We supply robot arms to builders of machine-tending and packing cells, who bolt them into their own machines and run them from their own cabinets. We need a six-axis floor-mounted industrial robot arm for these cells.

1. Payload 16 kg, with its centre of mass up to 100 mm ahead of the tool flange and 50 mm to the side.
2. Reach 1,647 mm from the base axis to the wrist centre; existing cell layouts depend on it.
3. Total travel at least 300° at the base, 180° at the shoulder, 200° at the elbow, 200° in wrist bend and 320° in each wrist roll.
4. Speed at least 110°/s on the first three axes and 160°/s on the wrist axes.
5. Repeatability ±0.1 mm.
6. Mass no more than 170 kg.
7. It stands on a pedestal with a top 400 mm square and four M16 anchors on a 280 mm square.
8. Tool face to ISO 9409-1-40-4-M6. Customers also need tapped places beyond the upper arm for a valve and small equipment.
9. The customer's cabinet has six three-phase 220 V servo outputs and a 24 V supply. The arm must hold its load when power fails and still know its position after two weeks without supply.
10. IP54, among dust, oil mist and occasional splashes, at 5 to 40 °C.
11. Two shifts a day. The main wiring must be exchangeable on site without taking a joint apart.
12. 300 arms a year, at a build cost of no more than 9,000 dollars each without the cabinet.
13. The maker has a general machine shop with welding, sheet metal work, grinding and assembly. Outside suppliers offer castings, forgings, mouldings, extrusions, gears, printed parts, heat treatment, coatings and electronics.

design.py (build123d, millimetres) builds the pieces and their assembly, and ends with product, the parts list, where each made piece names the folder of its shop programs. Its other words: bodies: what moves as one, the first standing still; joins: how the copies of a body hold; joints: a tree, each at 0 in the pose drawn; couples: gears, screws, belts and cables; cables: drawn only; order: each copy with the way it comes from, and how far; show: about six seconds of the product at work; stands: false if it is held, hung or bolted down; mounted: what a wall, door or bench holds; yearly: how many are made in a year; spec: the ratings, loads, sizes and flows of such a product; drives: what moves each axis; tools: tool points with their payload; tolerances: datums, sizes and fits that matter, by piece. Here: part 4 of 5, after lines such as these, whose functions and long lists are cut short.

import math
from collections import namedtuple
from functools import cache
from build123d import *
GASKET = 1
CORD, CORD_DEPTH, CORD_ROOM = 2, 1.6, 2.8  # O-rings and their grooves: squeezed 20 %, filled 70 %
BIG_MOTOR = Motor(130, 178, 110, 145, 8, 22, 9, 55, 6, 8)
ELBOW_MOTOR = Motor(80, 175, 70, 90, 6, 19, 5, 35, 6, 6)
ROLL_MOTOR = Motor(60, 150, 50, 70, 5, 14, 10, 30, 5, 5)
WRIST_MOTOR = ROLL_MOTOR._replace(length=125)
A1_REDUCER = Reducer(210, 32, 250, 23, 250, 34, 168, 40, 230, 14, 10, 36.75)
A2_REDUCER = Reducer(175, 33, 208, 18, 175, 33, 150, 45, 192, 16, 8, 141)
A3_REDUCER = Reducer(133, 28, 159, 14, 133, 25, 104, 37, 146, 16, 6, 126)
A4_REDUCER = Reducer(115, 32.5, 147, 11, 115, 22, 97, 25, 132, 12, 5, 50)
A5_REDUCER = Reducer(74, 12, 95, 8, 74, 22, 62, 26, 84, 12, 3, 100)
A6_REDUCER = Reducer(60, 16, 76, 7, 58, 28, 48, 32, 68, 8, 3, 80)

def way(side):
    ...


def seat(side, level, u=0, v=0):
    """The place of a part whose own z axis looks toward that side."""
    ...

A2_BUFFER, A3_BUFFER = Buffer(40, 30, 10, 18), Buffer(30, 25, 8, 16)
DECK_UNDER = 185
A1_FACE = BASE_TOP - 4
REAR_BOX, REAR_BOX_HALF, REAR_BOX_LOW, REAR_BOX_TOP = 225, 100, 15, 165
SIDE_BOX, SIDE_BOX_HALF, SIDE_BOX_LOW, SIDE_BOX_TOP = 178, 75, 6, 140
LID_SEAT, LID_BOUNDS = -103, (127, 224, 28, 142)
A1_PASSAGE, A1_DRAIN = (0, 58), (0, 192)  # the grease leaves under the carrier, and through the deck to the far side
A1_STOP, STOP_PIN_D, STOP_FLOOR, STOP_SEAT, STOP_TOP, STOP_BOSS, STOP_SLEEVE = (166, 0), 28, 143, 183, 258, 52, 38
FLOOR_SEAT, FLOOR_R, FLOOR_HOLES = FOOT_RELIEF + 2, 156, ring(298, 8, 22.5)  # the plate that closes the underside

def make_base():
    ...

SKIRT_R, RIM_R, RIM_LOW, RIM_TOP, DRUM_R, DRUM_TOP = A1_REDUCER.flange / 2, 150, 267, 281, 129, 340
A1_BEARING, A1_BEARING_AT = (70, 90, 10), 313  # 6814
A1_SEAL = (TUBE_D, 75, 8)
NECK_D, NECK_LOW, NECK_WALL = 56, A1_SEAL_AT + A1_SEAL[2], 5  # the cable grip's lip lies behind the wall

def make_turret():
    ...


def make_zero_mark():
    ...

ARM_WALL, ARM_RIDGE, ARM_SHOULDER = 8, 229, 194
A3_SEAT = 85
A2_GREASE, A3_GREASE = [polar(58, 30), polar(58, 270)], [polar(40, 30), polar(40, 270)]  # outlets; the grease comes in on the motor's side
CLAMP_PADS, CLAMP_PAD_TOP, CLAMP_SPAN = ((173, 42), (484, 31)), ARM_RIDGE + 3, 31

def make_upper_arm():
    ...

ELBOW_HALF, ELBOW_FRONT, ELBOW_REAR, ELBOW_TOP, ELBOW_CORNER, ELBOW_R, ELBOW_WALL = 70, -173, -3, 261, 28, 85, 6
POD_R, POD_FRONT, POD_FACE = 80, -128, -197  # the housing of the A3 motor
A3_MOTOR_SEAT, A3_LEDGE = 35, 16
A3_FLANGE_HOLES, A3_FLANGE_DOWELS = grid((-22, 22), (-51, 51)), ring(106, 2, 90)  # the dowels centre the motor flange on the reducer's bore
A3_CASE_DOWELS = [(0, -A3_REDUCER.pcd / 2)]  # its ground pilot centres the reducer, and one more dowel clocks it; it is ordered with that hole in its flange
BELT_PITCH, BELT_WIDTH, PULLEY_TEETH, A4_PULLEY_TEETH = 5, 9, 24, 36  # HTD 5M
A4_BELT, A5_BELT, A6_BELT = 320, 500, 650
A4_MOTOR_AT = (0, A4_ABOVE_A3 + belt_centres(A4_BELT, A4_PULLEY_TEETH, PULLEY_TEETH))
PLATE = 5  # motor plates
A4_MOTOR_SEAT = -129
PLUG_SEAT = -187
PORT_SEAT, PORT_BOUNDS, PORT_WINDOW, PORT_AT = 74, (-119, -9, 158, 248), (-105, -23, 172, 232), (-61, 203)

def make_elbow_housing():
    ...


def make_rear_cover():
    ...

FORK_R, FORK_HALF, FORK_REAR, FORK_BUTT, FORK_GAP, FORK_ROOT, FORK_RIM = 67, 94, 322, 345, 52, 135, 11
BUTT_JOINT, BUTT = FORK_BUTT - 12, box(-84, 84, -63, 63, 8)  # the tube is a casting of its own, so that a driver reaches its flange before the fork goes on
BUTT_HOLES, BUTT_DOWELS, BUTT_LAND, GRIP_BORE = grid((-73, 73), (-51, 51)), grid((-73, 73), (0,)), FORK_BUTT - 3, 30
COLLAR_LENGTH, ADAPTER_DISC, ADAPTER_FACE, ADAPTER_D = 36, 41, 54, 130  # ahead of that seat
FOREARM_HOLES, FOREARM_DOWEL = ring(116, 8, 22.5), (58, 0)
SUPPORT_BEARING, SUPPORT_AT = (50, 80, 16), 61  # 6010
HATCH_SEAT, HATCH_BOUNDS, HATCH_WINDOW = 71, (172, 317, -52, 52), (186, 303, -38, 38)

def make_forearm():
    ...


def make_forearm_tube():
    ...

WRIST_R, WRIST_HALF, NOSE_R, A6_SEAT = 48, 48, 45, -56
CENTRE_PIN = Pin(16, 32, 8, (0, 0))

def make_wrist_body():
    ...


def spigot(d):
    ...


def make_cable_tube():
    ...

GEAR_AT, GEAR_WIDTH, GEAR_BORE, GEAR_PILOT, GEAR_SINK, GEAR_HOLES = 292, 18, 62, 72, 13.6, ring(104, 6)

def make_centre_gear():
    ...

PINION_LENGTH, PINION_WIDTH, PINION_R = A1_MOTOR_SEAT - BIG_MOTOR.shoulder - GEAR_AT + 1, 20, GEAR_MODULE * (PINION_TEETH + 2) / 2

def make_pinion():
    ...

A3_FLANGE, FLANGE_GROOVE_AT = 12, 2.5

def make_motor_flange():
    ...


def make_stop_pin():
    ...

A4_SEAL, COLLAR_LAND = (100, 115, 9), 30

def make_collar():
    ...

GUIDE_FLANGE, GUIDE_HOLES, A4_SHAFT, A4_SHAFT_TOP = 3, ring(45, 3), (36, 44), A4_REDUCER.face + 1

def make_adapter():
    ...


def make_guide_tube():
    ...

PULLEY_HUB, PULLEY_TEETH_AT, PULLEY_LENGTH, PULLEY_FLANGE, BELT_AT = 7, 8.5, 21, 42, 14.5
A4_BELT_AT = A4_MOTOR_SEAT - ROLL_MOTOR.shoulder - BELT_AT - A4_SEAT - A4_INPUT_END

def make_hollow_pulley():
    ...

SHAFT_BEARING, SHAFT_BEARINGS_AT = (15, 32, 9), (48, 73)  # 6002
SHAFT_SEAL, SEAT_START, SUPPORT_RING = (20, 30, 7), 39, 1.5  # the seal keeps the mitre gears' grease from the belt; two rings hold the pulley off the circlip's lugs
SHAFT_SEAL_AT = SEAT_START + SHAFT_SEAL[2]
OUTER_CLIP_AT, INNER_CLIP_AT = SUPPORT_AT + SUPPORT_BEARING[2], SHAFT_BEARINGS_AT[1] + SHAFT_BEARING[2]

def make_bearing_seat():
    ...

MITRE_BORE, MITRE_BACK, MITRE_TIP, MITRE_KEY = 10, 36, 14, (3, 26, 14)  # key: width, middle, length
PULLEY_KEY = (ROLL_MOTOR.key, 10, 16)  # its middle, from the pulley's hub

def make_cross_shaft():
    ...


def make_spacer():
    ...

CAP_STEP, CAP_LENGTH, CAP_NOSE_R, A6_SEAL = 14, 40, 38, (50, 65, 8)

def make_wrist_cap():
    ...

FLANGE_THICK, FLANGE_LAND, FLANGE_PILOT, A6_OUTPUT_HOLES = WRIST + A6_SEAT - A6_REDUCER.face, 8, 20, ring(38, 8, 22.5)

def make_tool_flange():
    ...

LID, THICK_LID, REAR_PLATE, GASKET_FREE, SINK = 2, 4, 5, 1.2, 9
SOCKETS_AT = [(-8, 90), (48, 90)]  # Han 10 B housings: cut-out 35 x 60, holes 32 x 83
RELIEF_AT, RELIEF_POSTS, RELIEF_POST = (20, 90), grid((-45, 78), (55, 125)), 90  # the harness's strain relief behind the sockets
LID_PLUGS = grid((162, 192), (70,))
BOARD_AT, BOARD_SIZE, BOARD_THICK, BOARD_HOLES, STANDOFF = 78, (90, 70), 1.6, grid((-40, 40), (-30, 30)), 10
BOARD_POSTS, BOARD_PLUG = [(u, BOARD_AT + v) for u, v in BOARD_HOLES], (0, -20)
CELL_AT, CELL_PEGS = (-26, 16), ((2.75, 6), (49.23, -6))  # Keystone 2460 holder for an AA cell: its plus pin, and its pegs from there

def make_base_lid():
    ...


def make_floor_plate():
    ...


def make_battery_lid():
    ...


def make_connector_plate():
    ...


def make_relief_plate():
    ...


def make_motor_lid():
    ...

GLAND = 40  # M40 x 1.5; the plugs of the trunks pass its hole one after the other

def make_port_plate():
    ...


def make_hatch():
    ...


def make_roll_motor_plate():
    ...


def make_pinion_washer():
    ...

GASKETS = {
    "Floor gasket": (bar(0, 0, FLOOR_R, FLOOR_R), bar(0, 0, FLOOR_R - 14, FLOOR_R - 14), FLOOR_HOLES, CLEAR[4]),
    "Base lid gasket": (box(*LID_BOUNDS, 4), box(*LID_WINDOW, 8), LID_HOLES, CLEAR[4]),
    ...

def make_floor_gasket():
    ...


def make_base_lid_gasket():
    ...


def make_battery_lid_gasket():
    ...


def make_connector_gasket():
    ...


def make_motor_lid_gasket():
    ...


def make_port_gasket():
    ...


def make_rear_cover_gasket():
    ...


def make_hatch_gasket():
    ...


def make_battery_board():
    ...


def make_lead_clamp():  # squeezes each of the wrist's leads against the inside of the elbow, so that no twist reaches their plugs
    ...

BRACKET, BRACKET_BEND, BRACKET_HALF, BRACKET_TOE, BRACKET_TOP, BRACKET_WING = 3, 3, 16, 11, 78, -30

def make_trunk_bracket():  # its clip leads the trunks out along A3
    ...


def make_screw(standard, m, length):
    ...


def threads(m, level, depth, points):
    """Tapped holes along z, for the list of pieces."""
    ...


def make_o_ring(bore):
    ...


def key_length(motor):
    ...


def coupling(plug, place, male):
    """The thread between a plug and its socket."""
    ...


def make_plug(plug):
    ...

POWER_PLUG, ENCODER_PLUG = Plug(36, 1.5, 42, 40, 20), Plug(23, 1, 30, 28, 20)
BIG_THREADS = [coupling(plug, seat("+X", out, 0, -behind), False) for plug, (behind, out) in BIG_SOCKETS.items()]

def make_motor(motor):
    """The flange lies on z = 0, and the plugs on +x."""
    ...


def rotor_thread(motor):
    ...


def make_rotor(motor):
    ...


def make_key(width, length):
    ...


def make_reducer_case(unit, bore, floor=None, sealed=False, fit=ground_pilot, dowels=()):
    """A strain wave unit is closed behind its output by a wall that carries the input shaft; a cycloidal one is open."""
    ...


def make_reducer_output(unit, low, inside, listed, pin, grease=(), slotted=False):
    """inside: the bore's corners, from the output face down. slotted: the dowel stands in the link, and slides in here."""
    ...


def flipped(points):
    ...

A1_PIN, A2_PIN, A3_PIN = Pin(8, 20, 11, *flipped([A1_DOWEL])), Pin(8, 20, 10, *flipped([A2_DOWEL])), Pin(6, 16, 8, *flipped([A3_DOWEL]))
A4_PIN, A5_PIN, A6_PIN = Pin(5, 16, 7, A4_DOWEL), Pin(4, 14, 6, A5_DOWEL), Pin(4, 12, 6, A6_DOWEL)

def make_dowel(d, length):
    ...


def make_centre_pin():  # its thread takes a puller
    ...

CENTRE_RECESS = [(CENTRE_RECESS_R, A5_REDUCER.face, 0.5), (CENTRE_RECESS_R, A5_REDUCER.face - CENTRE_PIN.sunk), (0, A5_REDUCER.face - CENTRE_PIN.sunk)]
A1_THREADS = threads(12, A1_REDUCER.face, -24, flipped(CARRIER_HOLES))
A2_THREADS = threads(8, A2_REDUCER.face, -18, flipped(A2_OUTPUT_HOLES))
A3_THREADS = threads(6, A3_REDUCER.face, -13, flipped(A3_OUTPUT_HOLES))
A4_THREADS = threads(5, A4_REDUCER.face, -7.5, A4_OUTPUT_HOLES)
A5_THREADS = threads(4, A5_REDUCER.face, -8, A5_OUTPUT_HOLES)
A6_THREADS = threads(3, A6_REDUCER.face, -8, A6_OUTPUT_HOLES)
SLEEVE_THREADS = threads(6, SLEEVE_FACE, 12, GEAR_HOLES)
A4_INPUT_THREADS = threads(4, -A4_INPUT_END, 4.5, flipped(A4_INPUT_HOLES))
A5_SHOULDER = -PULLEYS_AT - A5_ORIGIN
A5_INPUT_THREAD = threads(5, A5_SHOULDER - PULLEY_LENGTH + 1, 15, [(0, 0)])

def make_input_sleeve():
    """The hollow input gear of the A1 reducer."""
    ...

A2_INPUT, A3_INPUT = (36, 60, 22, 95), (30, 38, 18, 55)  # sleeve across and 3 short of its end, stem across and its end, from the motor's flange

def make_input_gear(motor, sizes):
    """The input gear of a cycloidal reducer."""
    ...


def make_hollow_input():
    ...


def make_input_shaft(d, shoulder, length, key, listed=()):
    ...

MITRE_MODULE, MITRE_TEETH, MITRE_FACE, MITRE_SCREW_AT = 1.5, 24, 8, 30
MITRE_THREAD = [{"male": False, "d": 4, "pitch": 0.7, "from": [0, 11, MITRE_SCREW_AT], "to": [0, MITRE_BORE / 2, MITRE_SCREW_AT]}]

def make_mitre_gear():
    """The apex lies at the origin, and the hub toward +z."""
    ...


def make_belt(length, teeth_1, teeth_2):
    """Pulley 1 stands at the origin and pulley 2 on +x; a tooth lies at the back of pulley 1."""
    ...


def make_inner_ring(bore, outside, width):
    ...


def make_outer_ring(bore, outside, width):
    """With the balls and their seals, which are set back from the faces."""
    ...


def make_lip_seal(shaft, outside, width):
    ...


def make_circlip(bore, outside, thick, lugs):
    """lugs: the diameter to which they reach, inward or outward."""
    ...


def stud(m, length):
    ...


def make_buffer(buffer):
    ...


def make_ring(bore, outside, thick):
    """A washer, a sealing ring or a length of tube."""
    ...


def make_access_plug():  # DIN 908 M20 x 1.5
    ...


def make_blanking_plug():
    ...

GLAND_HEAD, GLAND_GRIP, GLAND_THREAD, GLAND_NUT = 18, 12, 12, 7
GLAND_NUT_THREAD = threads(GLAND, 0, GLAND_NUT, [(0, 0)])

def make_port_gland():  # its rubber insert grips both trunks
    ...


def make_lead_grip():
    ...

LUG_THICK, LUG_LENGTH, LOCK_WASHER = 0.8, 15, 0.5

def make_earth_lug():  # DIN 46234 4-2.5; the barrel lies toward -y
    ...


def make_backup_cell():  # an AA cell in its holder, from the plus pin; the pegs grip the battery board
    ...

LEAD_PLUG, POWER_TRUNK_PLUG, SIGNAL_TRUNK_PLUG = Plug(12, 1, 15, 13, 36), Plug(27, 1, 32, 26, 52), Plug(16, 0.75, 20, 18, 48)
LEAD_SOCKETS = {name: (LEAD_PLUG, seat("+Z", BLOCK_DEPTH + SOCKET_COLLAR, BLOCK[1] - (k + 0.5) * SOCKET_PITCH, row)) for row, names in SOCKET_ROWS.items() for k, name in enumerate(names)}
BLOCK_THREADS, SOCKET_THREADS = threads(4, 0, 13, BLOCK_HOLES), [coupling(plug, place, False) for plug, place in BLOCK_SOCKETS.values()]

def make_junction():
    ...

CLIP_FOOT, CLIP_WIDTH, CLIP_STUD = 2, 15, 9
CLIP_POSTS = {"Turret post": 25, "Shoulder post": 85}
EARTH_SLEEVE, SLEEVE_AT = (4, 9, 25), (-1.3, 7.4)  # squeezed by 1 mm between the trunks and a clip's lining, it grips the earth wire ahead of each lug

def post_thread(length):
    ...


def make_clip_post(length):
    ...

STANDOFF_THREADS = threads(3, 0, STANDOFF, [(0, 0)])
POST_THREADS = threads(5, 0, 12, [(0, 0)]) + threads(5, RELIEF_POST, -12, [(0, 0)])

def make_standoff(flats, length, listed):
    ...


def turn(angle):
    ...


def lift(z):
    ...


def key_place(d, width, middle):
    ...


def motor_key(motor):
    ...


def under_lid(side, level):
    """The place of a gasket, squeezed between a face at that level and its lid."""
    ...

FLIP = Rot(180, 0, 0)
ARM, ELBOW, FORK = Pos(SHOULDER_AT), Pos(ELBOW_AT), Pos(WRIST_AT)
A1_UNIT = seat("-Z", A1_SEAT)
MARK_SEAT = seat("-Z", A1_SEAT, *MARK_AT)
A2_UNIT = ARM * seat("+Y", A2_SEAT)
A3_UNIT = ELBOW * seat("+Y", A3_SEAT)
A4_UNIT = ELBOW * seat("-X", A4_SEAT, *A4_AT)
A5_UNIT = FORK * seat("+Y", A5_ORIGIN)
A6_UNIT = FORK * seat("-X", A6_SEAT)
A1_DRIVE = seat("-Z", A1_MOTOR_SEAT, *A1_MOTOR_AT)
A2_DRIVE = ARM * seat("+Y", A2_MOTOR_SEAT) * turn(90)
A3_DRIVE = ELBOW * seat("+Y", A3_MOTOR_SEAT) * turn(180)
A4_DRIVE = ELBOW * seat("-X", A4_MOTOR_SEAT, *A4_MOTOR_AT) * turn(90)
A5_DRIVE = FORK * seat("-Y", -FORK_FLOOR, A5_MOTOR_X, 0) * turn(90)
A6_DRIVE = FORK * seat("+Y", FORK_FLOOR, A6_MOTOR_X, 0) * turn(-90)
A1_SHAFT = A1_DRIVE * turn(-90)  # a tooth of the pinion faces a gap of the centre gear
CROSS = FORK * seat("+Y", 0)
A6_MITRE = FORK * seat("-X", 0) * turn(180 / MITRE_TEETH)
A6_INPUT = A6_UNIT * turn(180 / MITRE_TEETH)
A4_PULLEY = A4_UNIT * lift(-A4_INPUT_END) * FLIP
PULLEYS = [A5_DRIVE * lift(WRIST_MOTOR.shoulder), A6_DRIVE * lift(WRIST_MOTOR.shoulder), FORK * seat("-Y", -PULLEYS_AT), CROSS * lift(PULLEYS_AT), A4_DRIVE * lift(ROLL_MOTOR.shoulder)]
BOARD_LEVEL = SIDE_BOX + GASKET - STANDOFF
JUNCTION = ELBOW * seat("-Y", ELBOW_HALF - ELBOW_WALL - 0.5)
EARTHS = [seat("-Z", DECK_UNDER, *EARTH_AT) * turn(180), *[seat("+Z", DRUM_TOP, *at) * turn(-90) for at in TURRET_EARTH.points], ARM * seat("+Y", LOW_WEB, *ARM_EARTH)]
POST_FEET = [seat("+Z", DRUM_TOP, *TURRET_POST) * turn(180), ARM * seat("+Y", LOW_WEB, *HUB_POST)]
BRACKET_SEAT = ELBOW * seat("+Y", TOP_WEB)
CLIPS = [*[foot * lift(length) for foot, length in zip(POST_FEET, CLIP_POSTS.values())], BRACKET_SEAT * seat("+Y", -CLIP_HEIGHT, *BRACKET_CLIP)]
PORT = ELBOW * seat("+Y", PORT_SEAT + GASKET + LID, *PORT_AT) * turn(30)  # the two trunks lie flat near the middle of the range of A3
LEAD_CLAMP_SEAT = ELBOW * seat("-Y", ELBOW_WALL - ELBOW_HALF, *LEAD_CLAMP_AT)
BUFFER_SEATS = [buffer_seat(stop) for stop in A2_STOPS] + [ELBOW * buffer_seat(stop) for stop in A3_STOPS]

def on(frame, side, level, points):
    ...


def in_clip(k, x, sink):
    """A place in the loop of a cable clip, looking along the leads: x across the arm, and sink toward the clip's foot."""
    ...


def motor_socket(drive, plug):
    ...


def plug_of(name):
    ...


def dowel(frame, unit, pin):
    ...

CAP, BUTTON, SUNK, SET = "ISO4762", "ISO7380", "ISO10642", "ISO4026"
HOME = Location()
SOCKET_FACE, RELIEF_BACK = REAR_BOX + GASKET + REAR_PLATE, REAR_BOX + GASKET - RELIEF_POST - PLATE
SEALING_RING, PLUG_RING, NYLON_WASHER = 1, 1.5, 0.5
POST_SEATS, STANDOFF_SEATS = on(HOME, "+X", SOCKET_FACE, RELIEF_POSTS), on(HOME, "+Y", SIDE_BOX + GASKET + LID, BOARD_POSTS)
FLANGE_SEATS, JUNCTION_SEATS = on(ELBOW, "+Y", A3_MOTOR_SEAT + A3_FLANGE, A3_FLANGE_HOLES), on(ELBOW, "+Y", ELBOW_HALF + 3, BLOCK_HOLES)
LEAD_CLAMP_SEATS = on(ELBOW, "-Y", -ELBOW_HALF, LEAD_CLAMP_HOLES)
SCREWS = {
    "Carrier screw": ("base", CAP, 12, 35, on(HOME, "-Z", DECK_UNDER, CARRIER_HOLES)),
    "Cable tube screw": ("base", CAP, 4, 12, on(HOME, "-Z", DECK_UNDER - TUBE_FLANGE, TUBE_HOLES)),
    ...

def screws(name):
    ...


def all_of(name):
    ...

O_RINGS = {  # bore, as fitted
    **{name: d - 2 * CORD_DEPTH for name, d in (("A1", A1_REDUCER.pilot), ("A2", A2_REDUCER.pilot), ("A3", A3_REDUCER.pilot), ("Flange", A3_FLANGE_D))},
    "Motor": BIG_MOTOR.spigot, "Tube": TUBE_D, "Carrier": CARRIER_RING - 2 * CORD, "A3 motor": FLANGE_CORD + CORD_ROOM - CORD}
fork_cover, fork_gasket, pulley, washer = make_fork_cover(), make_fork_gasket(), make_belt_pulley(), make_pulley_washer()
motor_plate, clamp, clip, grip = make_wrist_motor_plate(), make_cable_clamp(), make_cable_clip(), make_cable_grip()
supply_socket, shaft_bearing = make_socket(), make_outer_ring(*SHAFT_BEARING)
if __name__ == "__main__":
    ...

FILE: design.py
    standoff, relief_post = make_standoff(5.5, STANDOFF, STANDOFF_THREADS), make_standoff(8, RELIEF_POST, POST_THREADS)
    assembly = Compound(children=[
        HOME * make_base(),  # Base-1
        lift(DECK_UNDER) * make_cable_tube(),  # Cable tube-1
        lift(DECK_UNDER + CORD_DEPTH / 2) * make_o_ring(O_RINGS["Tube"]),  # Tube O-ring-1
        lift(A1_FACE - CORD_DEPTH / 2) * make_o_ring(O_RINGS["Carrier"]),  # Carrier O-ring-1
        *[place * make_ring(4.3, 8, LOCK_WASHER) for place in EARTHS],  # Lock washer
        *[place * lift(LOCK_WASHER) * make_earth_lug() for place in EARTHS],  # Earth lug
        under_lid("-Z", FLOOR_SEAT) * make_floor_gasket(),  # Floor gasket-1
        seat("-Z", FLOOR_SEAT - GASKET) * make_floor_plate(),  # Floor plate-1
        under_lid("-Y", LID_SEAT) * make_base_lid_gasket(),  # Base lid gasket-1
        seat("-Y", LID_SEAT - GASKET) * make_base_lid(),  # Base lid-1
        *[place * make_blanking_plug() for place in on(HOME, "-Y", LID_SEAT - GASKET, LID_PLUGS)],  # Blanking plug
        under_lid("-Y", SIDE_BOX + GASKET) * make_battery_lid_gasket(),  # Battery lid gasket-1
        seat("-Y", SIDE_BOX + GASKET + LID) * make_battery_lid(),  # Battery lid-1
        *[place * standoff for place in on(HOME, "+Y", BOARD_LEVEL, BOARD_POSTS)],  # Standoff
        *[place * make_ring(3.2, 7, NYLON_WASHER) for place in STANDOFF_SEATS],  # Standoff washer
        seat("-Y", BOARD_LEVEL, 0, BOARD_AT) * make_battery_board(),  # Battery board-1
        seat("-Y", BOARD_LEVEL - BOARD_THICK, CELL_AT[0], BOARD_AT + CELL_AT[1]) * make_backup_cell(),  # Backup cell-1
        under_lid("+X", REAR_BOX) * make_connector_gasket(),  # Connector gasket-1
        seat("+X", REAR_BOX + GASKET) * make_connector_plate(),  # Connector plate-1
        seat("+X", SOCKET_FACE, *SOCKETS_AT[0]) * supply_socket,  # Power socket-1
        seat("+X", SOCKET_FACE, *SOCKETS_AT[1]) * supply_socket,  # Encoder socket-1
        *[place * relief_post for place in on(HOME, "+X", RELIEF_BACK + PLATE, RELIEF_POSTS)],  # Relief post
        *[place * make_ring(5.2, 9, SEALING_RING) for place in POST_SEATS],  # Post sealing ring
        seat("+X", RELIEF_BACK) * make_relief_plate(),  # Relief plate-1
        seat("+Z", STOP_FLOOR, *A1_STOP) * make_stop_pin(),  # Stop pin-1
        seat("+Z", STOP_SEAT, *A1_STOP) * make_ring(STOP_PIN_D - 0.8, STOP_SLEEVE, STOP_TOP - STOP_SEAT - 1),  # Stop sleeve-1
        A1_UNIT * make_reducer_case(A1_REDUCER, 148, sealed=True),  # A1 reducer case-1
        A1_UNIT * make_reducer_output(A1_REDUCER, -25.9, [(35.5, A1_REDUCER.face), (35.5, 0.1), (38.05, 0.1)], A1_THREADS, A1_PIN, flipped([A1_PASSAGE])),  # A1 reducer carrier-1
        dowel(A1_UNIT, A1_REDUCER, A1_PIN),  # A1 dowel-1
        A1_UNIT * make_input_sleeve(),  # A1 reducer input-1
        A1_UNIT * lift(-6) * make_o_ring(O_RINGS["A1"]),  # A1 O-ring-1
        HOME * make_turret(),  # Turret-1
        MARK_SEAT * make_zero_mark(),  # Zero mark-1
        lift(GEAR_AT) * make_centre_gear(),  # Centre gear-1
        lift(A1_BEARING_AT) * make_inner_ring(*A1_BEARING),  # Gear bearing inner-1
        lift(A1_BEARING_AT) * make_outer_ring(*A1_BEARING),  # Gear bearing outer-1
        seat("-Z", NECK_LOW) * make_lip_seal(*A1_SEAL),  # A1 seal-1
        *[place * grip for place in (lift(DRUM_TOP), seat("-X", RELIEF_BACK, *RELIEF_AT) * turn(90))],  # Cable grip
        *[place * make_motor(BIG_MOTOR) for place in (A1_DRIVE, A2_DRIVE)],  # Big motor
        *[motor_socket(place, POWER_PLUG) * make_plug(POWER_PLUG) for place in (A1_DRIVE, A2_DRIVE)],  # Motor plug
        *[motor_socket(place, ENCODER_PLUG) * make_plug(ENCODER_PLUG) for place in (A1_DRIVE, A2_DRIVE)],  # Encoder plug
        *[place * make_rotor(BIG_MOTOR) for place in (A1_SHAFT, A2_DRIVE)],  # Big rotor
        *[place * motor_key(BIG_MOTOR) * make_key(BIG_MOTOR.key, key_length(BIG_MOTOR)) for place in (A1_SHAFT, A2_DRIVE)],  # Big key
        *[place * lift(CORD_DEPTH / 2) * make_o_ring(O_RINGS["Motor"]) for place in (A1_DRIVE, A2_DRIVE)],  # Motor O-ring
        A1_SHAFT * lift(BIG_MOTOR.shoulder) * make_pinion(),  # Pinion-1
        A1_SHAFT * lift(BIG_MOTOR.shoulder + PINION_LENGTH) * make_pinion_washer(),  # Pinion washer-1
        A2_UNIT * make_reducer_case(A2_REDUCER, 130, sealed=True),  # A2 reducer case-1
        A2_UNIT * make_reducer_output(A2_REDUCER, -26.9, [(0, A2_REDUCER.face), (0, 10), (12, 10)], A2_THREADS, A2_PIN, flipped(A2_GREASE)),  # A2 reducer output-1
        dowel(A2_UNIT, A2_REDUCER, A2_PIN),  # A2 dowel-1
        A2_DRIVE * make_input_gear(BIG_MOTOR, A2_INPUT),  # A2 input gear-1
        A2_UNIT * lift(-6) * make_o_ring(O_RINGS["A2"]),  # A2 O-ring-1
        *[place * make_buffer(A2_BUFFER) for place in BUFFER_SEATS[:2]],  # A2 buffer
        *[place * make_buffer(A3_BUFFER) for place in BUFFER_SEATS[2:]],  # A3 buffer
        POST_FEET[0] * make_clip_post(CLIP_POSTS["Turret post"]),  # Turret post-1
        POST_FEET[1] * make_clip_post(CLIP_POSTS["Shoulder post"]),  # Shoulder post-1
        BRACKET_SEAT * make_trunk_bracket(),  # Trunk bracket-1
        *[place * clip for place in CLIPS],  # Cable clip
        CLIPS[2] * seat("-Z", -BRACKET) * make_standoff(10, 5.2, threads(6, 0, 5.2, [(0, 0)])),  # Clip nut-1
        *[in_clip(k, *SLEEVE_AT) * lift(-EARTH_SLEEVE[2] / 2) * make_ring(*EARTH_SLEEVE) for k in range(2)],  # Earth sleeve
        ARM * make_upper_arm(),  # Upper arm-1
        *[ARM * seat("+Y", ARM_RIDGE - ARM_WALL, 0, z) * clamp for z, _ in CLAMP_PADS],  # Cable clamp
        ELBOW * make_elbow_housing(),  # Elbow housing-1
        ELBOW * seat("+Y", A3_MOTOR_SEAT) * make_motor_flange(),  # Motor flange-1
        A3_UNIT * make_reducer_case(A3_REDUCER, 90, sealed=True, dowels=flipped(A3_CASE_DOWELS)),  # A3 reducer case-1
        A3_UNIT * make_reducer_output(A3_REDUCER, -21.9, [(0, A3_REDUCER.face), (0, 15), (16, 15)], A3_THREADS, A3_PIN, flipped(A3_GREASE)),  # A3 reducer output-1
        dowel(A3_UNIT, A3_REDUCER, A3_PIN),  # A3 dowel-1
        A3_DRIVE * make_input_gear(ELBOW_MOTOR, A3_INPUT),  # A3 input gear-1
        A3_UNIT * lift(-6) * make_o_ring(O_RINGS["A3"]),  # A3 O-ring-1
        A3_DRIVE * lift(FLANGE_GROOVE_AT + CORD_ROOM / 2) * make_o_ring(O_RINGS["Flange"]),  # Flange O-ring-1
        A3_DRIVE * lift(CORD_DEPTH / 2) * make_o_ring(O_RINGS["A3 motor"]),  # A3 motor O-ring-1
        *[place * make_dowel(5, 12) for place in on(ELBOW, "+Y", A3_MOTOR_SEAT - 7, A3_FLANGE_DOWELS) + on(ELBOW, "+Y", A3_SEAT - 6, A3_CASE_DOWELS)],  # Flange dowel
        *[place * make_ring(5.2, 9, SEALING_RING) for place in FLANGE_SEATS],  # Flange sealing ring
        A3_DRIVE * make_motor(ELBOW_MOTOR),  # A3 motor-1
        A3_DRIVE * make_rotor(ELBOW_MOTOR),  # A3 rotor-1
        A3_DRIVE * motor_key(ELBOW_MOTOR) * make_key(ELBOW_MOTOR.key, key_length(ELBOW_MOTOR)),  # A3 key-1
        ELBOW * under_lid("-Y", POD_FACE) * make_motor_lid_gasket(),  # Motor lid gasket-1
        ELBOW * seat("-Y", POD_FACE - GASKET) * make_motor_lid(),  # Motor lid-1
        ELBOW * under_lid("-Y", PORT_SEAT + GASKET) * make_port_gasket(),  # Port gasket-1
        ELBOW * seat("-Y", PORT_SEAT + GASKET + LID) * make_port_plate(),  # Port plate-1
        PORT * make_port_gland(),  # Port gland-1
        PORT * seat("-Z", -LID) * turn(30) * make_standoff(46, GLAND_NUT, GLAND_NUT_THREAD),  # Gland nut-1
        JUNCTION * make_junction(),  # Junction-1
        *[plug_of(name) for name in LEAD_SOCKETS],  # Lead plug
        plug_of("power trunk"),  # Power trunk plug-1
        plug_of("signal trunk"),  # Signal trunk plug-1
        LEAD_CLAMP_SEAT * make_lead_clamp(),  # Lead clamp-1
        *[place * make_ring(4.2, 8, SEALING_RING) for place in LEAD_CLAMP_SEATS],  # Clamp sealing ring
        *[place * make_ring(4.2, 8, SEALING_RING) for place in JUNCTION_SEATS],  # Junction sealing ring
        ELBOW * under_lid("+X", ELBOW_REAR) * make_rear_cover_gasket(),  # Rear cover gasket-1
        ELBOW * make_rear_cover(),  # Rear cover-1
        ELBOW * seat("-X", PLUG_SEAT, *A4_MOTOR_AT) * make_ring(20.2, 24, PLUG_RING),  # Plug sealing ring-1
        ELBOW * seat("-X", PLUG_SEAT - PLUG_RING, *A4_MOTOR_AT) * make_access_plug(),  # Access plug-1
        ELBOW * seat("+X", A4_MOTOR_SEAT - PLATE, *A4_MOTOR_AT) * make_roll_motor_plate(),  # Roll motor plate-1
        A4_DRIVE * make_motor(ROLL_MOTOR),  # A4 motor-1
        A4_DRIVE * make_rotor(ROLL_MOTOR),  # A4 rotor-1
        A4_UNIT * make_reducer_case(A4_REDUCER, A4_SHAFT[1] + 0.1, 2, fit=spigot),  # A4 reducer case-1
        A4_UNIT * make_reducer_output(A4_REDUCER, 2.1, [(A4_SHAFT[1] / 2 + 0.1, A4_REDUCER.face)], A4_THREADS, A4_PIN),  # A4 reducer output-1
        dowel(A4_UNIT, A4_REDUCER, A4_PIN),  # A4 dowel-1
        A4_UNIT * make_hollow_input(),  # A4 reducer input-1
        A4_PULLEY * make_hollow_pulley(),  # Hollow pulley-1
        A4_PULLEY * lift(A4_BELT_AT) * turn(90) * make_belt(A4_BELT, A4_PULLEY_TEETH, PULLEY_TEETH),  # A4 belt-1
        A4_UNIT * make_collar(),  # Collar-1
        A4_UNIT * lift(COLLAR_LENGTH) * FLIP * make_lip_seal(*A4_SEAL),  # A4 seal-1
        A4_UNIT * make_adapter(),  # Adapter-1
        A4_UNIT * lift(ADAPTER_FACE) * make_guide_tube(),  # Guide tube-1
        A4_UNIT * seat("+Z", ADAPTER_FACE - 8, *FOREARM_DOWEL) * make_dowel(6, 16),  # Adapter dowel-1
        FORK * make_forearm_tube(),  # Forearm tube-1
        FORK * seat("-X", BUTT_JOINT) * make_lead_grip(),  # Lead grip-1
        *[place * make_dowel(8, 20) for place in on(FORK, "+X", BUTT_JOINT - 11, BUTT_DOWELS)],  # Butt dowel
        FORK * make_forearm(),  # Forearm-1
        *[place * motor_plate for place in (A5_DRIVE * turn(90), A6_DRIVE * turn(90))],  # Wrist motor plate
        *[place * make_motor(WRIST_MOTOR) for place in (A5_DRIVE, A6_DRIVE)],  # Wrist motor
        *[place * make_rotor(WRIST_MOTOR) for place in (A5_DRIVE, A6_DRIVE)],  # Wrist rotor
        *[place * pulley for place in PULLEYS],  # Belt pulley

        *[place * key_place(ROLL_MOTOR.shaft, *PULLEY_KEY[:2]) * make_key(PULLEY_KEY[0], PULLEY_KEY[2]) for place in PULLEYS],  # Pulley key
        *[place * lift(PULLEY_LENGTH) * washer for place in PULLEYS[:4]],  # Pulley washer
        PULLEYS[4] * lift(PULLEY_LENGTH) * make_ring(5.5, 18, LID),  # Roll washer-1
        *[place * lift(PULLEY_LENGTH + LID) * make_screw(BUTTON, 5, 16) for place in PULLEYS],  # Pulley screw
        PULLEYS[2] * lift(BELT_AT) * make_belt(A5_BELT, PULLEY_TEETH, PULLEY_TEETH),  # A5 belt-1
        PULLEYS[3] * lift(BELT_AT) * make_belt(A6_BELT, PULLEY_TEETH, PULLEY_TEETH),  # A6 belt-1
        *[FORK * under_lid(side, y) * fork_gasket for side, y in (("-Y", -FORK_HALF), ("+Y", FORK_HALF))],  # Fork gasket
        *[FORK * seat(side, y) * lift(GASKET) * fork_cover for side, y in (("-Y", -FORK_HALF), ("+Y", FORK_HALF))],  # Fork cover
        FORK * under_lid("+Z", HATCH_SEAT) * make_hatch_gasket(),  # Hatch gasket-1
        FORK * lift(HATCH_SEAT + GASKET) * make_hatch(),  # Hatch-1
        A5_UNIT * make_reducer_case(A5_REDUCER, 18.1, 4.1),  # A5 reducer case-1
        A5_UNIT * make_reducer_output(A5_REDUCER, 4.2, CENTRE_RECESS, A5_THREADS, A5_PIN, slotted=True),  # A5 reducer output-1
        dowel(A5_UNIT, A5_REDUCER, A5_PIN),  # A5 dowel-1
        A5_UNIT * lift(A5_REDUCER.face - CENTRE_PIN.sunk + 0.5) * make_centre_pin(),  # Centre pin-1
        A5_UNIT * make_input_shaft(ROLL_MOTOR.shaft, A5_SHOULDER, PULLEY_LENGTH - 1, PULLEY_KEY, A5_INPUT_THREAD),  # A5 reducer input-1
        FORK * make_wrist_body(),  # Wrist body-1
        CROSS * make_bearing_seat(),  # Bearing seat-1
        CROSS * lift(SUPPORT_AT) * make_inner_ring(*SUPPORT_BEARING),  # Support bearing inner-1
        CROSS * lift(SUPPORT_AT) * make_outer_ring(*SUPPORT_BEARING),  # Support bearing outer-1
        CROSS * lift(OUTER_CLIP_AT) * make_circlip(47, 55, 2, 60.8),  # Outer circlip-1
        CROSS * lift(INNER_CLIP_AT) * make_circlip(27.5, 33.7, 1.2, 22.9),  # Inner circlip-1
        *[CROSS * lift(INNER_CLIP_AT + k * SUPPORT_RING) * make_ring(15.1, 21, SUPPORT_RING) for k in range(2)],  # Support ring
        CROSS * lift(SHAFT_SEAL_AT) * FLIP * make_lip_seal(*SHAFT_SEAL),  # Shaft seal-1
        CROSS * make_cross_shaft(),  # Cross shaft-1
        CROSS * make_spacer(),  # Spacer-1
        *[CROSS * lift(z) * make_inner_ring(*SHAFT_BEARING) for z in SHAFT_BEARINGS_AT],  # Shaft bearing inner
        *[CROSS * lift(z) * shaft_bearing for z in SHAFT_BEARINGS_AT],  # Shaft bearing outer
        *[place * make_mitre_gear() for place in (CROSS, A6_MITRE)],  # Mitre gear
        *[place * key_place(MITRE_BORE, *MITRE_KEY[:2]) * make_key(MITRE_KEY[0], MITRE_KEY[2]) for place in (CROSS, A6_MITRE)],  # Mitre key
        *[place * seat("+Y", MITRE_BORE / 2 + 4.99, 0, MITRE_SCREW_AT) * make_screw(SET, 4, 5) for place in (CROSS, A6_MITRE)],  # Mitre screw
        A6_UNIT * make_reducer_case(A6_REDUCER, 18.1, 4.1),  # A6 reducer case-1
        A6_UNIT * make_reducer_output(A6_REDUCER, 4.2, [(FLANGE_PILOT / 2, A6_REDUCER.face), (FLANGE_PILOT / 2, A6_REDUCER.face - 4), (0, A6_REDUCER.face - 4)], A6_THREADS, A6_PIN, slotted=True),  # A6 reducer output-1
        dowel(A6_UNIT, A6_REDUCER, A6_PIN),  # A6 dowel-1
        A6_INPUT * make_input_shaft(MITRE_BORE, A6_SEAT + MITRE_BACK, MITRE_BACK - MITRE_TIP, (MITRE_KEY[0], MITRE_BACK - MITRE_KEY[1], MITRE_KEY[2])),  # A6 reducer input-1
        A6_UNIT * make_wrist_cap(),  # Wrist cap-1
        A6_UNIT * lift(CAP_LENGTH) * FLIP * make_lip_seal(*A6_SEAL),  # A6 seal-1
        A6_UNIT * lift(A6_REDUCER.face) * make_tool_flange(),  # Tool flange-1
        *screws("Carrier screw"),  # Carrier screw
        *screws("Cable tube screw"),  # Cable tube screw
        *screws("Base earth screw"),  # Base earth screw
        *screws("Floor plate screw"),  # Floor plate screw
        *screws("Base lid screw"),  # Base lid screw
        *screws("Battery lid screw"),  # Battery lid screw
        *screws("Connector plate screw"),  # Connector plate screw
        *screws("Socket screw"),  # Socket screw
        *screws("Relief post screw"),  # Relief post screw
        *screws("Relief plate screw"),  # Relief plate screw
        *screws("Stop pin screw"),  # Stop pin screw
        *screws("A1 drain plug"),  # A1 drain plug
        *screws("Standoff screw"),  # Standoff screw
        *screws("Board screw"),  # Board screw
        *screws("A1 case screw"),  # A1 case screw
        *screws("Zero mark screw"),  # Zero mark screw
        *screws("A1 motor screw"),  # A1 motor screw
        *screws("A1 grease plug"),  # A1 grease plug
        *screws("A1 vent plug"),  # A1 vent plug
        *screws("Turret earth screw"),  # Turret earth screw
        *screws("Turret clip screw"),  # Turret clip screw
        *screws("Centre gear screw"),  # Centre gear screw
        *screws("Pinion screw"),  # Pinion screw
        *screws("A2 case screw"),  # A2 case screw
        *screws("A2 motor screw"),  # A2 motor screw
        *screws("A2 grease plug"),  # A2 grease plug
        *screws("A2 gear screw"),  # A2 gear screw
        *screws("A2 output screw"),  # A2 output screw
        *screws("A3 output screw"),  # A3 output screw
        *screws("Arm grease plug"),  # Arm grease plug
        *screws("Arm earth screw"),  # Arm earth screw
        *screws("Arm clip screw"),  # Arm clip screw
        *screws("Bracket screw"),  # Bracket screw
        *screws("Clamp screw"),  # Clamp screw
        *screws("Motor flange screw"),  # Motor flange screw
        *screws("A3 grease plug"),  # A3 grease plug
        *screws("Lead clamp screw"),  # Lead clamp screw
        *screws("A3 case screw"),  # A3 case screw
        *screws("A3 motor screw"),  # A3 motor screw
        *screws("A3 gear screw"),  # A3 gear screw
        *screws("A4 case screw"),  # A4 case screw
        *screws("A4 motor screw"),  # A4 motor screw
        *screws("A4 plate screw"),  # A4 plate screw
        *screws("Junction screw"),  # Junction screw
        *screws("Motor lid screw"),  # Motor lid screw
        *screws("Port plate screw"),  # Port plate screw
        *screws("Upper cover screw"),  # Upper cover screw
        *screws("Lower cover screw"),  # Lower cover screw
        *screws("Hollow pulley screw"),  # Hollow pulley screw
        *screws("Adapter screw"),  # Adapter screw
        *screws("Guide tube screw"),  # Guide tube screw
        *screws("Forearm screw"),  # Forearm screw
        *screws("Butt screw"),  # Butt screw
        *screws("A5 case screw"),  # A5 case screw
        *screws("A5 motor screw"),  # A5 motor screw
        *screws("A6 motor screw"),  # A6 motor screw
        *screws("A5 plate screw"),  # A5 plate screw
        *screws("A6 plate screw"),  # A6 plate screw
        *screws("Near cover screw"),  # Near cover screw
        *screws("Far cover screw"),  # Far cover screw
        *screws("Hatch screw"),  # Hatch screw
        *screws("A5 output screw"),  # A5 output screw
        *screws("Bearing seat screw"),  # Bearing seat screw
        *screws("A6 case screw"),  # A6 case screw
        *screws("Wrist cap screw"),  # Wrist cap screw
        *screws("Wrist grease plug"),  # Wrist grease plug
        *screws("Wrist vent plug"),  # Wrist vent plug
        *screws("Tool flange screw"),  # Tool flange screw
    ])


# ---------------------------------------------------------------- product
def made(material, finish):
    return {"material": material, "finish": finish}


def bought(name, material, finish, grams, listed=None, **more):
    return {"bought": name, "material": material, "finish": finish, "grams": grams, **({"threads": listed} if listed else {}), **more}


BLUE, GREY, STEEL, RUBBER = "#1c8cff paint", "#666a6c paint", "bright steel", "black rubber"
IRON, CAST_ALLOY, BAR_ALLOY, SHEET_ALLOY = "ductile iron", "aluminium A356", "aluminium 6061-T6", "aluminium 5052-H32"
MADE = {
    **{name: made(IRON, BLUE) for name in ("Base", "Turret", "Upper arm")},
    **{name: made(CAST_ALLOY, BLUE) for name in ("Elbow housing", "Rear cover", "Forearm tube", "Forearm", "Fork cover", "Wrist body")},
    **{name: made(BAR_ALLOY, BLUE) for name in ("Zero mark", "Collar", "Wrist cap")},
    **{name: made(BAR_ALLOY, "aluminium") for name in ("Motor flange", "Belt pulley", "Hollow pulley")},
    **{name: made("steel C45", STEEL) for name in ("Cable tube", "Adapter", "Bearing seat", "Spacer")},
    "Stop pin": made("structural steel S355", "zinc steel"),
    "Connector plate": made("mild steel S235", BLUE),
    **{name: made("alloy steel 42CrMo4", STEEL) for name in ("Centre gear", "Pinion", "Cross shaft")},
    **{name: made("steel DC01", BLUE) for name in ("Floor plate", "Base lid", "Battery lid", "Port plate")},
    **{name: made(SHEET_ALLOY, BLUE) for name in ("Motor lid", "Hatch")},
    **{name: made("mild steel S235", "zinc steel") for name in ("Relief plate", "Wrist motor plate", "Roll motor plate", "Pulley washer", "Pinion washer")},
    **{name: made("rubber NBR", RUBBER) for name in GASKETS},
    "Tool flange": made("stainless steel 303", "stainless steel"),
    "Guide tube": made("acetal (POM)", "white plastic"),
    **{name: made("acetal (POM)", "black plastic") for name in ("Cable clamp", "Lead clamp")},
    "Trunk bracket": made("steel DC01", BLUE),
    "Battery board": made("FR4", "green plastic"),
}
SERVO = "AC servo motor, {} frame, {}, 3000 rpm, 220 V, with 24 V spring brake, 17-bit absolute encoder, thermal protector and shaft seal"
BIG_SERVO, ELBOW_SERVO = SERVO.format(130, "2.7 kW, 8.6 N m, 26 N m peak"), SERVO.format(80, "1 kW, 3.2 N m, 9.6 N m peak")
ROLL_SERVO, WRIST_SERVO = SERVO.format(60, "400 W, 1.27 N m, 3.8 N m peak"), SERVO.format(60, "200 W, 0.64 N m, 1.9 N m peak")
RV_100C = "cycloidal reducer, hollow, size 100C, 36.75 to 1, 980 N m, with main bearings for 2450 N m of tilt"
RV_100N = "cycloidal reducer, size 100N, 141 to 1, 1000 N m, with main bearings"
RV_42N = "cycloidal reducer, size 42N, 126 to 1, 412 N m, with main bearings"
WAVE_32 = "strain wave reducer, hollow unit 32, 50 to 1, 76 N m, bore 36"
WAVE_20 = "strain wave reducer, unit 20 with input shaft and crossed roller bearing, 100 to 1, 40 N m"
WAVE_17 = "strain wave reducer, unit 17 with input shaft and crossed roller bearing, 80 to 1, 22 N m"
BOUGHT = {  # a motor's "rotor" is the end of its shaft, and the rest of its mass lies with the case
    "Big motor": bought(BIG_SERVO, "aluminium", GREY, 8700, BIG_THREADS),
    "Big rotor": bought(BIG_SERVO, "steel", STEEL, 280, rotor_thread(BIG_MOTOR)),
    "A3 motor": bought(ELBOW_SERVO, "aluminium", GREY, 3500),
    "A3 rotor": bought(ELBOW_SERVO, "steel", STEEL, 170, rotor_thread(ELBOW_MOTOR)),
    "A4 motor": bought(ROLL_SERVO, "aluminium", GREY, 1600),
    "A4 rotor": bought(ROLL_SERVO, "steel", STEEL, 95, rotor_thread(ROLL_MOTOR)),
    "Wrist motor": bought(WRIST_SERVO, "aluminium", GREY, 1200),
    "Wrist rotor": bought(WRIST_SERVO, "steel", STEEL, 95, rotor_thread(WRIST_MOTOR)),
    "A1 reducer case": bought(RV_100C, "alloy steel", BLUE, 9400),
    "A1 reducer carrier": bought(RV_100C, "alloy steel", STEEL, 9000, A1_THREADS),
    "A1 reducer input": bought(RV_100C, "alloy steel", STEEL, 1100, SLEEVE_THREADS),
    "A2 reducer case": bought(RV_100N, "alloy steel", BLUE, 4400),
    "A2 reducer output": bought(RV_100N, "alloy steel", STEEL, 8600, A2_THREADS),
    "A2 input gear": bought(RV_100N, "alloy steel", STEEL, 350),
    "A3 reducer case": bought(RV_42N, "alloy steel", BLUE, 2700),
    "A3 reducer output": bought(RV_42N, "alloy steel", STEEL, 3600, A3_THREADS),
    "A3 input gear": bought(RV_42N, "alloy steel", STEEL, 140),
    "A4 reducer case": bought(WAVE_32, "alloy steel", BLUE, 3060),
    "A4 reducer output": bought(WAVE_32, "bearing steel", STEEL, 900, A4_THREADS),
    "A4 reducer input": bought(WAVE_32, "alloy steel", STEEL, 400, A4_INPUT_THREADS),
    "A5 reducer case": bought(WAVE_20, "alloy steel", "grey steel", 880),
    "A5 reducer output": bought(WAVE_20, "bearing steel", STEEL, 420, A5_THREADS),
    "A5 reducer input": bought(WAVE_20, "alloy steel", STEEL, 40, A5_INPUT_THREAD),
    "A6 reducer case": bought(WAVE_17, "alloy steel", "grey steel", 560),
    "A6 reducer output": bought(WAVE_17, "bearing steel", STEEL, 320, A6_THREADS),
    "A6 reducer input": bought(WAVE_17, "alloy steel", STEEL, 60),
    "Mitre gear": bought("stock mitre gear, module 1.5, 24 teeth, hardened, bore 10 with keyway", "alloy steel", "black steel", 70, MITRE_THREAD),
    **{f"{axis} belt": bought(f"timing belt round-tooth 5 mm, 9 wide, endless, {length} long, {length // BELT_PITCH} teeth", "rubber", RUBBER, round(length * 0.03), flexible=True)
       for axis, length in (("A4", A4_BELT), ("A5", A5_BELT), ("A6", A6_BELT))},
    "Gear bearing inner": bought("thin section ball bearing 6814, 70 x 90 x 10", "bearing steel", STEEL, 52),
    "Gear bearing outer": bought("thin section ball bearing 6814, 70 x 90 x 10", "bearing steel", STEEL, 83),
    "Support bearing inner": bought("ball bearing 6010 2RS C3, 50 x 80 x 16", "bearing steel", STEEL, 95),
    "Support bearing outer": bought("ball bearing 6010 2RS C3, 50 x 80 x 16", "bearing steel", STEEL, 165),
    "Shaft bearing inner": bought("ball bearing 6002 2RS, 15 x 32 x 9", "bearing steel", STEEL, 10),
    "Shaft bearing outer": bought("ball bearing 6002 2RS, 15 x 32 x 9", "bearing steel", STEEL, 20),
    "Support ring": bought("support washer DIN 988 S 15 x 21 x 1.5", "spring steel", STEEL, 2),
    "Outer circlip": bought("external circlip DIN 471 50 x 2", "spring steel", "black steel", 10, flexible=True),
    "Inner circlip": bought("internal circlip DIN 472 32 x 1.2", "spring steel", "black steel", 2, flexible=True),
    **{f"{axis} seal": bought("rotary shaft seal {} x {} x {}, type A, nbr".format(*sizes), "rubber", RUBBER, grams) for axis, sizes, grams in (("A1", A1_SEAL, 15), ("A4", A4_SEAL, 35), ("A6", A6_SEAL, 17), ("Shaft", SHAFT_SEAL, 4))},
    **{f"{name} O-ring": bought(f"O-ring {math.floor(bore)} x {CORD}, nbr", "rubber", RUBBER, round(bore * 0.012, 1)) for name, bore in O_RINGS.items()},
    **{f"{name} sealing ring": bought(f"flat sealing ring DIN 7603 {size}", "copper", "copper", grams)
       for name, size, grams in (("Post", "5 x 9 x 1", 0.4), ("Flange", "5 x 9 x 1", 0.4), ("Junction", "4 x 8 x 1", 0.3), ("Clamp", "4 x 8 x 1", 0.3), ("Plug", "20 x 24 x 1.5", 1.8))},
    "Standoff washer": {"bought": "NYLON M3"},
    "Roll washer": bought("extra large washer ISO 7094 5.5 x 18 x 2", "steel", "zinc steel", 3.6),
    **{f"{name} dowel": {"bought": f"ISO2338 {d}x{length}"} for name, (d, length, *_) in
       (("A1", A1_PIN), ("A2", A2_PIN), ("A3", A3_PIN), ("A4", A4_PIN), ("A5", A5_PIN), ("A6", A6_PIN), ("Flange", (5, 12)), ("Adapter", (6, 16)), ("Butt", (8, 20)))},
    **{name: bought(f"parallel key DIN 6885 A {size}", "steel C45", STEEL, grams) for name, size, grams in (("Big key", "6 x 6 x 40", 11), ("A3 key", "6 x 6 x 25", 7), ("Pulley key", "5 x 5 x 16", 3), ("Mitre key", "3 x 3 x 14", 1))},
    "Centre pin": bought("hardened dowel pin with inside thread ISO 8735, 16 m6 x 32", "bearing steel", STEEL, 44),
    "Pulley screw": {"bought": "ISO7380 M5x16", "finish": "black steel"},
    "Mitre screw": {"bought": "ISO4026 M4x5", "finish": "black steel"},
    "Stop sleeve": bought("polyurethane rubber tube 27 x 38, 90 Shore A, 74 long", "rubber", "#1c8cff plastic", 48),
    **{f"{axis} buffer": bought("polyurethane rubber stop buffer {} x {}, 95 Shore A, on a steel plate with a stud M{} x {}".format(*sizes), "rubber", "#1c8cff plastic", grams, stud(sizes.m, sizes.stud))
       for axis, sizes, grams in (("A2", A2_BUFFER, 75), ("A3", A3_BUFFER, 36))},
    **{name: bought(f"hexagon standoff M6 x {length}, male and female", "steel", "zinc steel", round(0.68 * length), post_thread(length) + stud(6, CLIP_STUD)) for name, length in CLIP_POSTS.items()},
    "Cable clip": bought("rubber-lined P-clip DIN 3016, 22 x 15, for M6", "steel", RUBBER, 14),
    "Access plug": bought("screw plug DIN 908 M20 x 1.5", "steel", BLUE, 40, [{"male": True, "d": 20, "pitch": 1.5, "from": [0, 0, 0], "to": [0, 0, -14]}]),
    "Blanking plug": bought("push-in blanking plug for a hole of 3.4, nbr", "rubber", RUBBER, 0.1),
    "Clip nut": {"bought": "ISO4032 M6", "finish": "black steel"},
    "Earth sleeve": bought("rubber cable sleeve 4 x 9, 25 long, nbr", "rubber", RUBBER, 1.6),
    "Port gland": bought("split cable gland M40 x 1.5, IP54, with a face seal and an nbr insert for two leads", "PA6", "black plastic", 35, stud(GLAND, GLAND_THREAD)),
    "Gland nut": bought("lock nut M40 x 1.5 for a cable gland", "PA6", "black plastic", 5, GLAND_NUT_THREAD),
    "Cable grip": bought("split cable entry grommet and cord grip for a bore of 56 and seven leads, nbr", "rubber", RUBBER, 25),
    "Lead grip": bought("split cable entry grommet and cord grip for a bore of 30 and four leads, nbr", "rubber", RUBBER, 8),
    "Earth lug": bought("ring terminal DIN 46234 4-2.5", "copper", "zinc steel", 1),
    "Lock washer": bought("serrated lock washer DIN 6798 A 4.3", "spring steel", "zinc steel", 0.2),
    "Power socket": bought("heavy-duty connector size 10 B, keyed, 42 poles and earth, 250 V, 10 A a pole, with flange gasket", "aluminium", "grey paint", 210),
    "Encoder socket": bought("heavy-duty connector size 10 B, keyed, 42 poles and screen, gold contacts, with flange gasket", "aluminium", "grey paint", 210),
    "Junction": bought("harness junction block with keyed sockets: M27 and M16 for the trunks, eight M12 for four motors and four encoders, 250 V 16 A", "PA6", "black plastic", 320, BLOCK_THREADS + SOCKET_THREADS),
    **{name: bought(f"circular cable connector M{plug.thread}, keyed, with a screw ring, {poles}", "PA6", "black plastic", grams, [coupling(plug, HOME, True)]) for name, plug, poles, grams in (
        ("Lead plug", LEAD_PLUG, "6 poles, coded for a motor (250 V) or for an encoder", 12), ("Power trunk plug", POWER_TRUNK_PLUG, "19 poles, 250 V, 13 A", 60),
        ("Signal trunk plug", SIGNAL_TRUNK_PLUG, "24 poles and screen", 25))},
    **{name: bought(f"circular cable connector M{plug.thread}, keyed, IP67, with a screw ring, {poles}", "aluminium", "aluminium", grams, [coupling(plug, HOME, True)]) for name, plug, poles, grams in (
        ("Motor plug", POWER_PLUG, "6 poles, 250 V, 35 A", 70), ("Encoder plug", ENCODER_PLUG, "9 poles and screen", 35))},
    "Standoff": bought("hexagon standoff M3 x 10", "brass", "brass", 2, STANDOFF_THREADS),
    "Backup cell": bought("lithium thionyl chloride cell AA, 3.6 V, 2.4 Ah, in a holder Keystone 2460", "PA6", "black plastic", 24),
    "Relief post": bought("hexagon standoff M5 x 90", "steel", "zinc steel", 36, POST_THREADS),
    **{name: {"bought": f"{standard} M{m}x{length}", "finish": "black steel"} for name, (_, standard, m, length, _) in SCREWS.items()},
}


def copies(*names):
    """Full names of copies: a bare name stands for its first copy, or for all the screws of that name."""
    return [copy for name in names for copy in (all_of(name) if name in SCREWS else [name] if name[-2] == "-" else [f"{name}-1"])]


def numbered(name, count):
    return [f"{name}-{k + 1}" for k in range(count)]


def pulley_set(k):
    return [f"Pulley key-{k}", f"Belt pulley-{k}", f"Pulley washer-{k}" if k < len(PULLEYS) else "Roll washer-1", f"Pulley screw-{k}"]


LINKS = {
    "base": ["Base"],
    "turret": ["Turret", "Zero mark", "A1 reducer case", "A1 O-ring", "Gear bearing outer", "A1 seal", "Cable grip", "Lock washer-2", "Earth lug-2", "Lock washer-3", "Earth lug-3", "Big motor-1", "Big motor-2",
               *numbered("Motor plug", 2), *numbered("Encoder plug", 2), "Motor O-ring-1", "Motor O-ring-2", "A2 reducer case", "A2 O-ring", *numbered("A2 buffer", 2), "Turret post", "Cable clip-1", "Earth sleeve-1"],
    "A1 gear": ["A1 reducer input", "Centre gear", "Gear bearing inner"],
    "A1 rotor": ["Big rotor-1", "Big key-1", "Pinion", "Pinion washer"],
    "A2 rotor": ["Big rotor-2", "Big key-2", "A2 input gear"],
    "upper arm": ["Upper arm", "A2 reducer output", "A3 reducer output", "A2 dowel", "A3 dowel", "Cable clamp-1", "Cable clamp-2", "Shoulder post", "Trunk bracket", "Cable clip-2", "Cable clip-3",
                  "Clip nut", "Earth sleeve-2", "Lock washer-4", "Earth lug-4"],
    "elbow": ["Elbow housing", "Motor flange", "A3 reducer case", "A3 O-ring", "Flange O-ring", "A3 motor", "A3 motor O-ring", *numbered("Flange dowel", 3), *numbered("Flange sealing ring", 4), *numbered("A3 buffer", 2),
              *numbered("Junction sealing ring", 2), "Plug sealing ring", "Motor lid gasket", "Motor lid", "Port gasket", "Port plate", "Port gland", "Gland nut", "Junction",
              *numbered("Lead plug", len(LEAD_SOCKETS)), "Power trunk plug", "Signal trunk plug", "Lead clamp", *numbered("Clamp sealing ring", 2),
              "Rear cover gasket", "Rear cover", "Access plug", "Roll motor plate", "A4 motor", "A4 reducer case", "A4 belt", "Collar", "A4 seal"],
    "A3 rotor": ["A3 rotor", "A3 key", "A3 input gear"],
    "A4 rotor": ["A4 rotor", *pulley_set(5)],
    "A4 input": ["A4 reducer input", "Hollow pulley"],
    "forearm": ["Forearm", "Forearm tube", *numbered("Butt dowel", 2), "A4 reducer output", "A4 dowel", "Adapter", "Adapter dowel", "Guide tube", "Lead grip", "Wrist motor plate-1", "Wrist motor plate-2",
                "Wrist motor-1", "Wrist motor-2", "A5 belt", "A6 belt", "Fork gasket-1", "Fork gasket-2", "Fork cover-1", "Fork cover-2", "Hatch gasket", "Hatch", "A5 reducer case", "Support bearing outer"],
    "A5 rotor": ["Wrist rotor-1", *pulley_set(1)],
    "A6 rotor": ["Wrist rotor-2", *pulley_set(2)],
    "A5 input": ["A5 reducer input", *pulley_set(3)],
    "wrist": ["Wrist body", "A5 reducer output", "A5 dowel", "Centre pin", "Bearing seat", "Shaft seal", "Support bearing inner", "Outer circlip", "Inner circlip", "Shaft bearing outer-1", "Shaft bearing outer-2",
              "A6 reducer case", "Wrist cap", "A6 seal"],
    "cross shaft": ["Cross shaft", "Spacer", "Shaft bearing inner-1", "Shaft bearing inner-2", *numbered("Support ring", 2), "Mitre gear-1", "Mitre key-1", "Mitre screw-1", *pulley_set(4)],
    "A6 input": ["A6 reducer input", "Mitre gear-2", "Mitre key-2", "Mitre screw-2"],
    "flange": ["Tool flange", "A6 reducer output", "A6 dowel"],
}


def hinge(name, carrier, moves, place, side, limits=None):
    return {"name": name, "type": "hinge", "on": carrier, "moves": moves, "at": list(place.position), "axis": list(way(side)), **({"range": limits} if limits else {})}


def reduced(follower, joint, ratio, *between):
    return {"follows": follower, "drive": joint, "ratio": ratio, "between": copies(*between), "unit": True}


def drive(joint, motor, rotor, rated, peak, speed, **more):
    return {"joint": joint, "by": copies(motor, rotor), "rated": rated, "peak": peak, "speed": speed, "brake": True, **more}


def put(side, travel, *names):
    """One step of the order: from that side, or along a vector."""
    return {"put": [copy for name in names for copy in ([name] if name[0] == "@" else copies(name))], "from": list(way(side) if isinstance(side, str) else side), "travel": travel}


def first(*names):
    return {"put": copies(*names)}


def in_turn(side, travel, *names):
    return [put(side, travel, name) for name in names]


def group(name, *steps):
    return {"group": name, "steps": list(steps)}


def stretched(name):
    """An O-ring is stretched into its groove."""
    return {"put": copies(name), "in_place": "opened"}


def radial(place, x=1, y=0):
    return (place * Pos(x, y, 0)).position - place.position


def keyed_pulley(k, side):
    key, wheel, *_ = pulley_set(k)
    return [put(radial(PULLEYS[k - 1]), 10, key), put(side, 30, wheel)]


def pulley_end(k, side):
    return in_turn(side, 30, *pulley_set(k)[2:])


def wrist_drive(axis, side, driver, follower):
    """The belt slides on over the open ends of both pulleys, and is tensioned before their washers close them."""
    return [put(side, 160, f"@{axis} drive"), put(side, 30, f"{axis} belt"), put(side, 40, f"{axis} plate screw"), *pulley_end(driver, side), *pulley_end(follower, side)]


def earthed(side, travel, *counts):
    return [put(side, travel, *[f"{name}-{k}" for k in counts]) for name in ("Lock washer", "Earth lug")]


def keyed_mitre(k, place, side):
    return [put(radial(place), 10, f"Mitre key-{k}"), put(side, 30, f"Mitre gear-{k}"), put(radial(place, 0, 1), 12, f"Mitre screw-{k}")]


def screwed_buffers(axis, seats):
    return [put((place * lift(1)).position - place.position, 25, f"{axis} buffer-{k}") for k, place in enumerate(seats, 1)]


ORDER = [
    first("Base"), put("+Z", 20, "Carrier O-ring"), put("+Y", 20, "A1 drain plug"),
    group("A1 stop", first("Stop pin"), put("+Z", 80, "Stop sleeve")), put("+Z", 45, "@A1 stop"), put("-Y", 20, "Stop pin screw"),
    group("A1 unit", first("A1 reducer case", "A1 reducer carrier", "A1 reducer input"), stretched("A1 O-ring"), put("-Z", 20, "A1 dowel"), *in_turn("+Z", 40, "Centre gear", "Centre gear screw"),
          put("+Z", 20, "Gear bearing inner", "Gear bearing outer")),
    group("turret", first("Turret"), put("-Z", 140, "A1 seal"), put("-Z", 130, "@A1 unit"), *in_turn("-Z", 60, "A1 case screw", "Zero mark", "Zero mark screw"), *screwed_buffers("A2", BUFFER_SEATS[:2])),
    put("+Z", 30, "@turret"), put("-Z", 220, "Carrier screw"), *in_turn("-Z", 345, "Tube O-ring", "Cable tube"), put("-Z", 200, "Cable tube screw"), *earthed("-Z", 200, 1), put("-Z", 200, "Base earth screw"),
    {"put": ["Cable grip-1"], "path": [[0, 0, 10], [0, 70, 0]]}, *earthed("+Z", 20, 2, 3), *in_turn("+Z", 20, "Turret earth screw", "Turret post"), put("+Z", 5, "Cable clip-1"), put("+Z", 20, "Turret clip screw"),
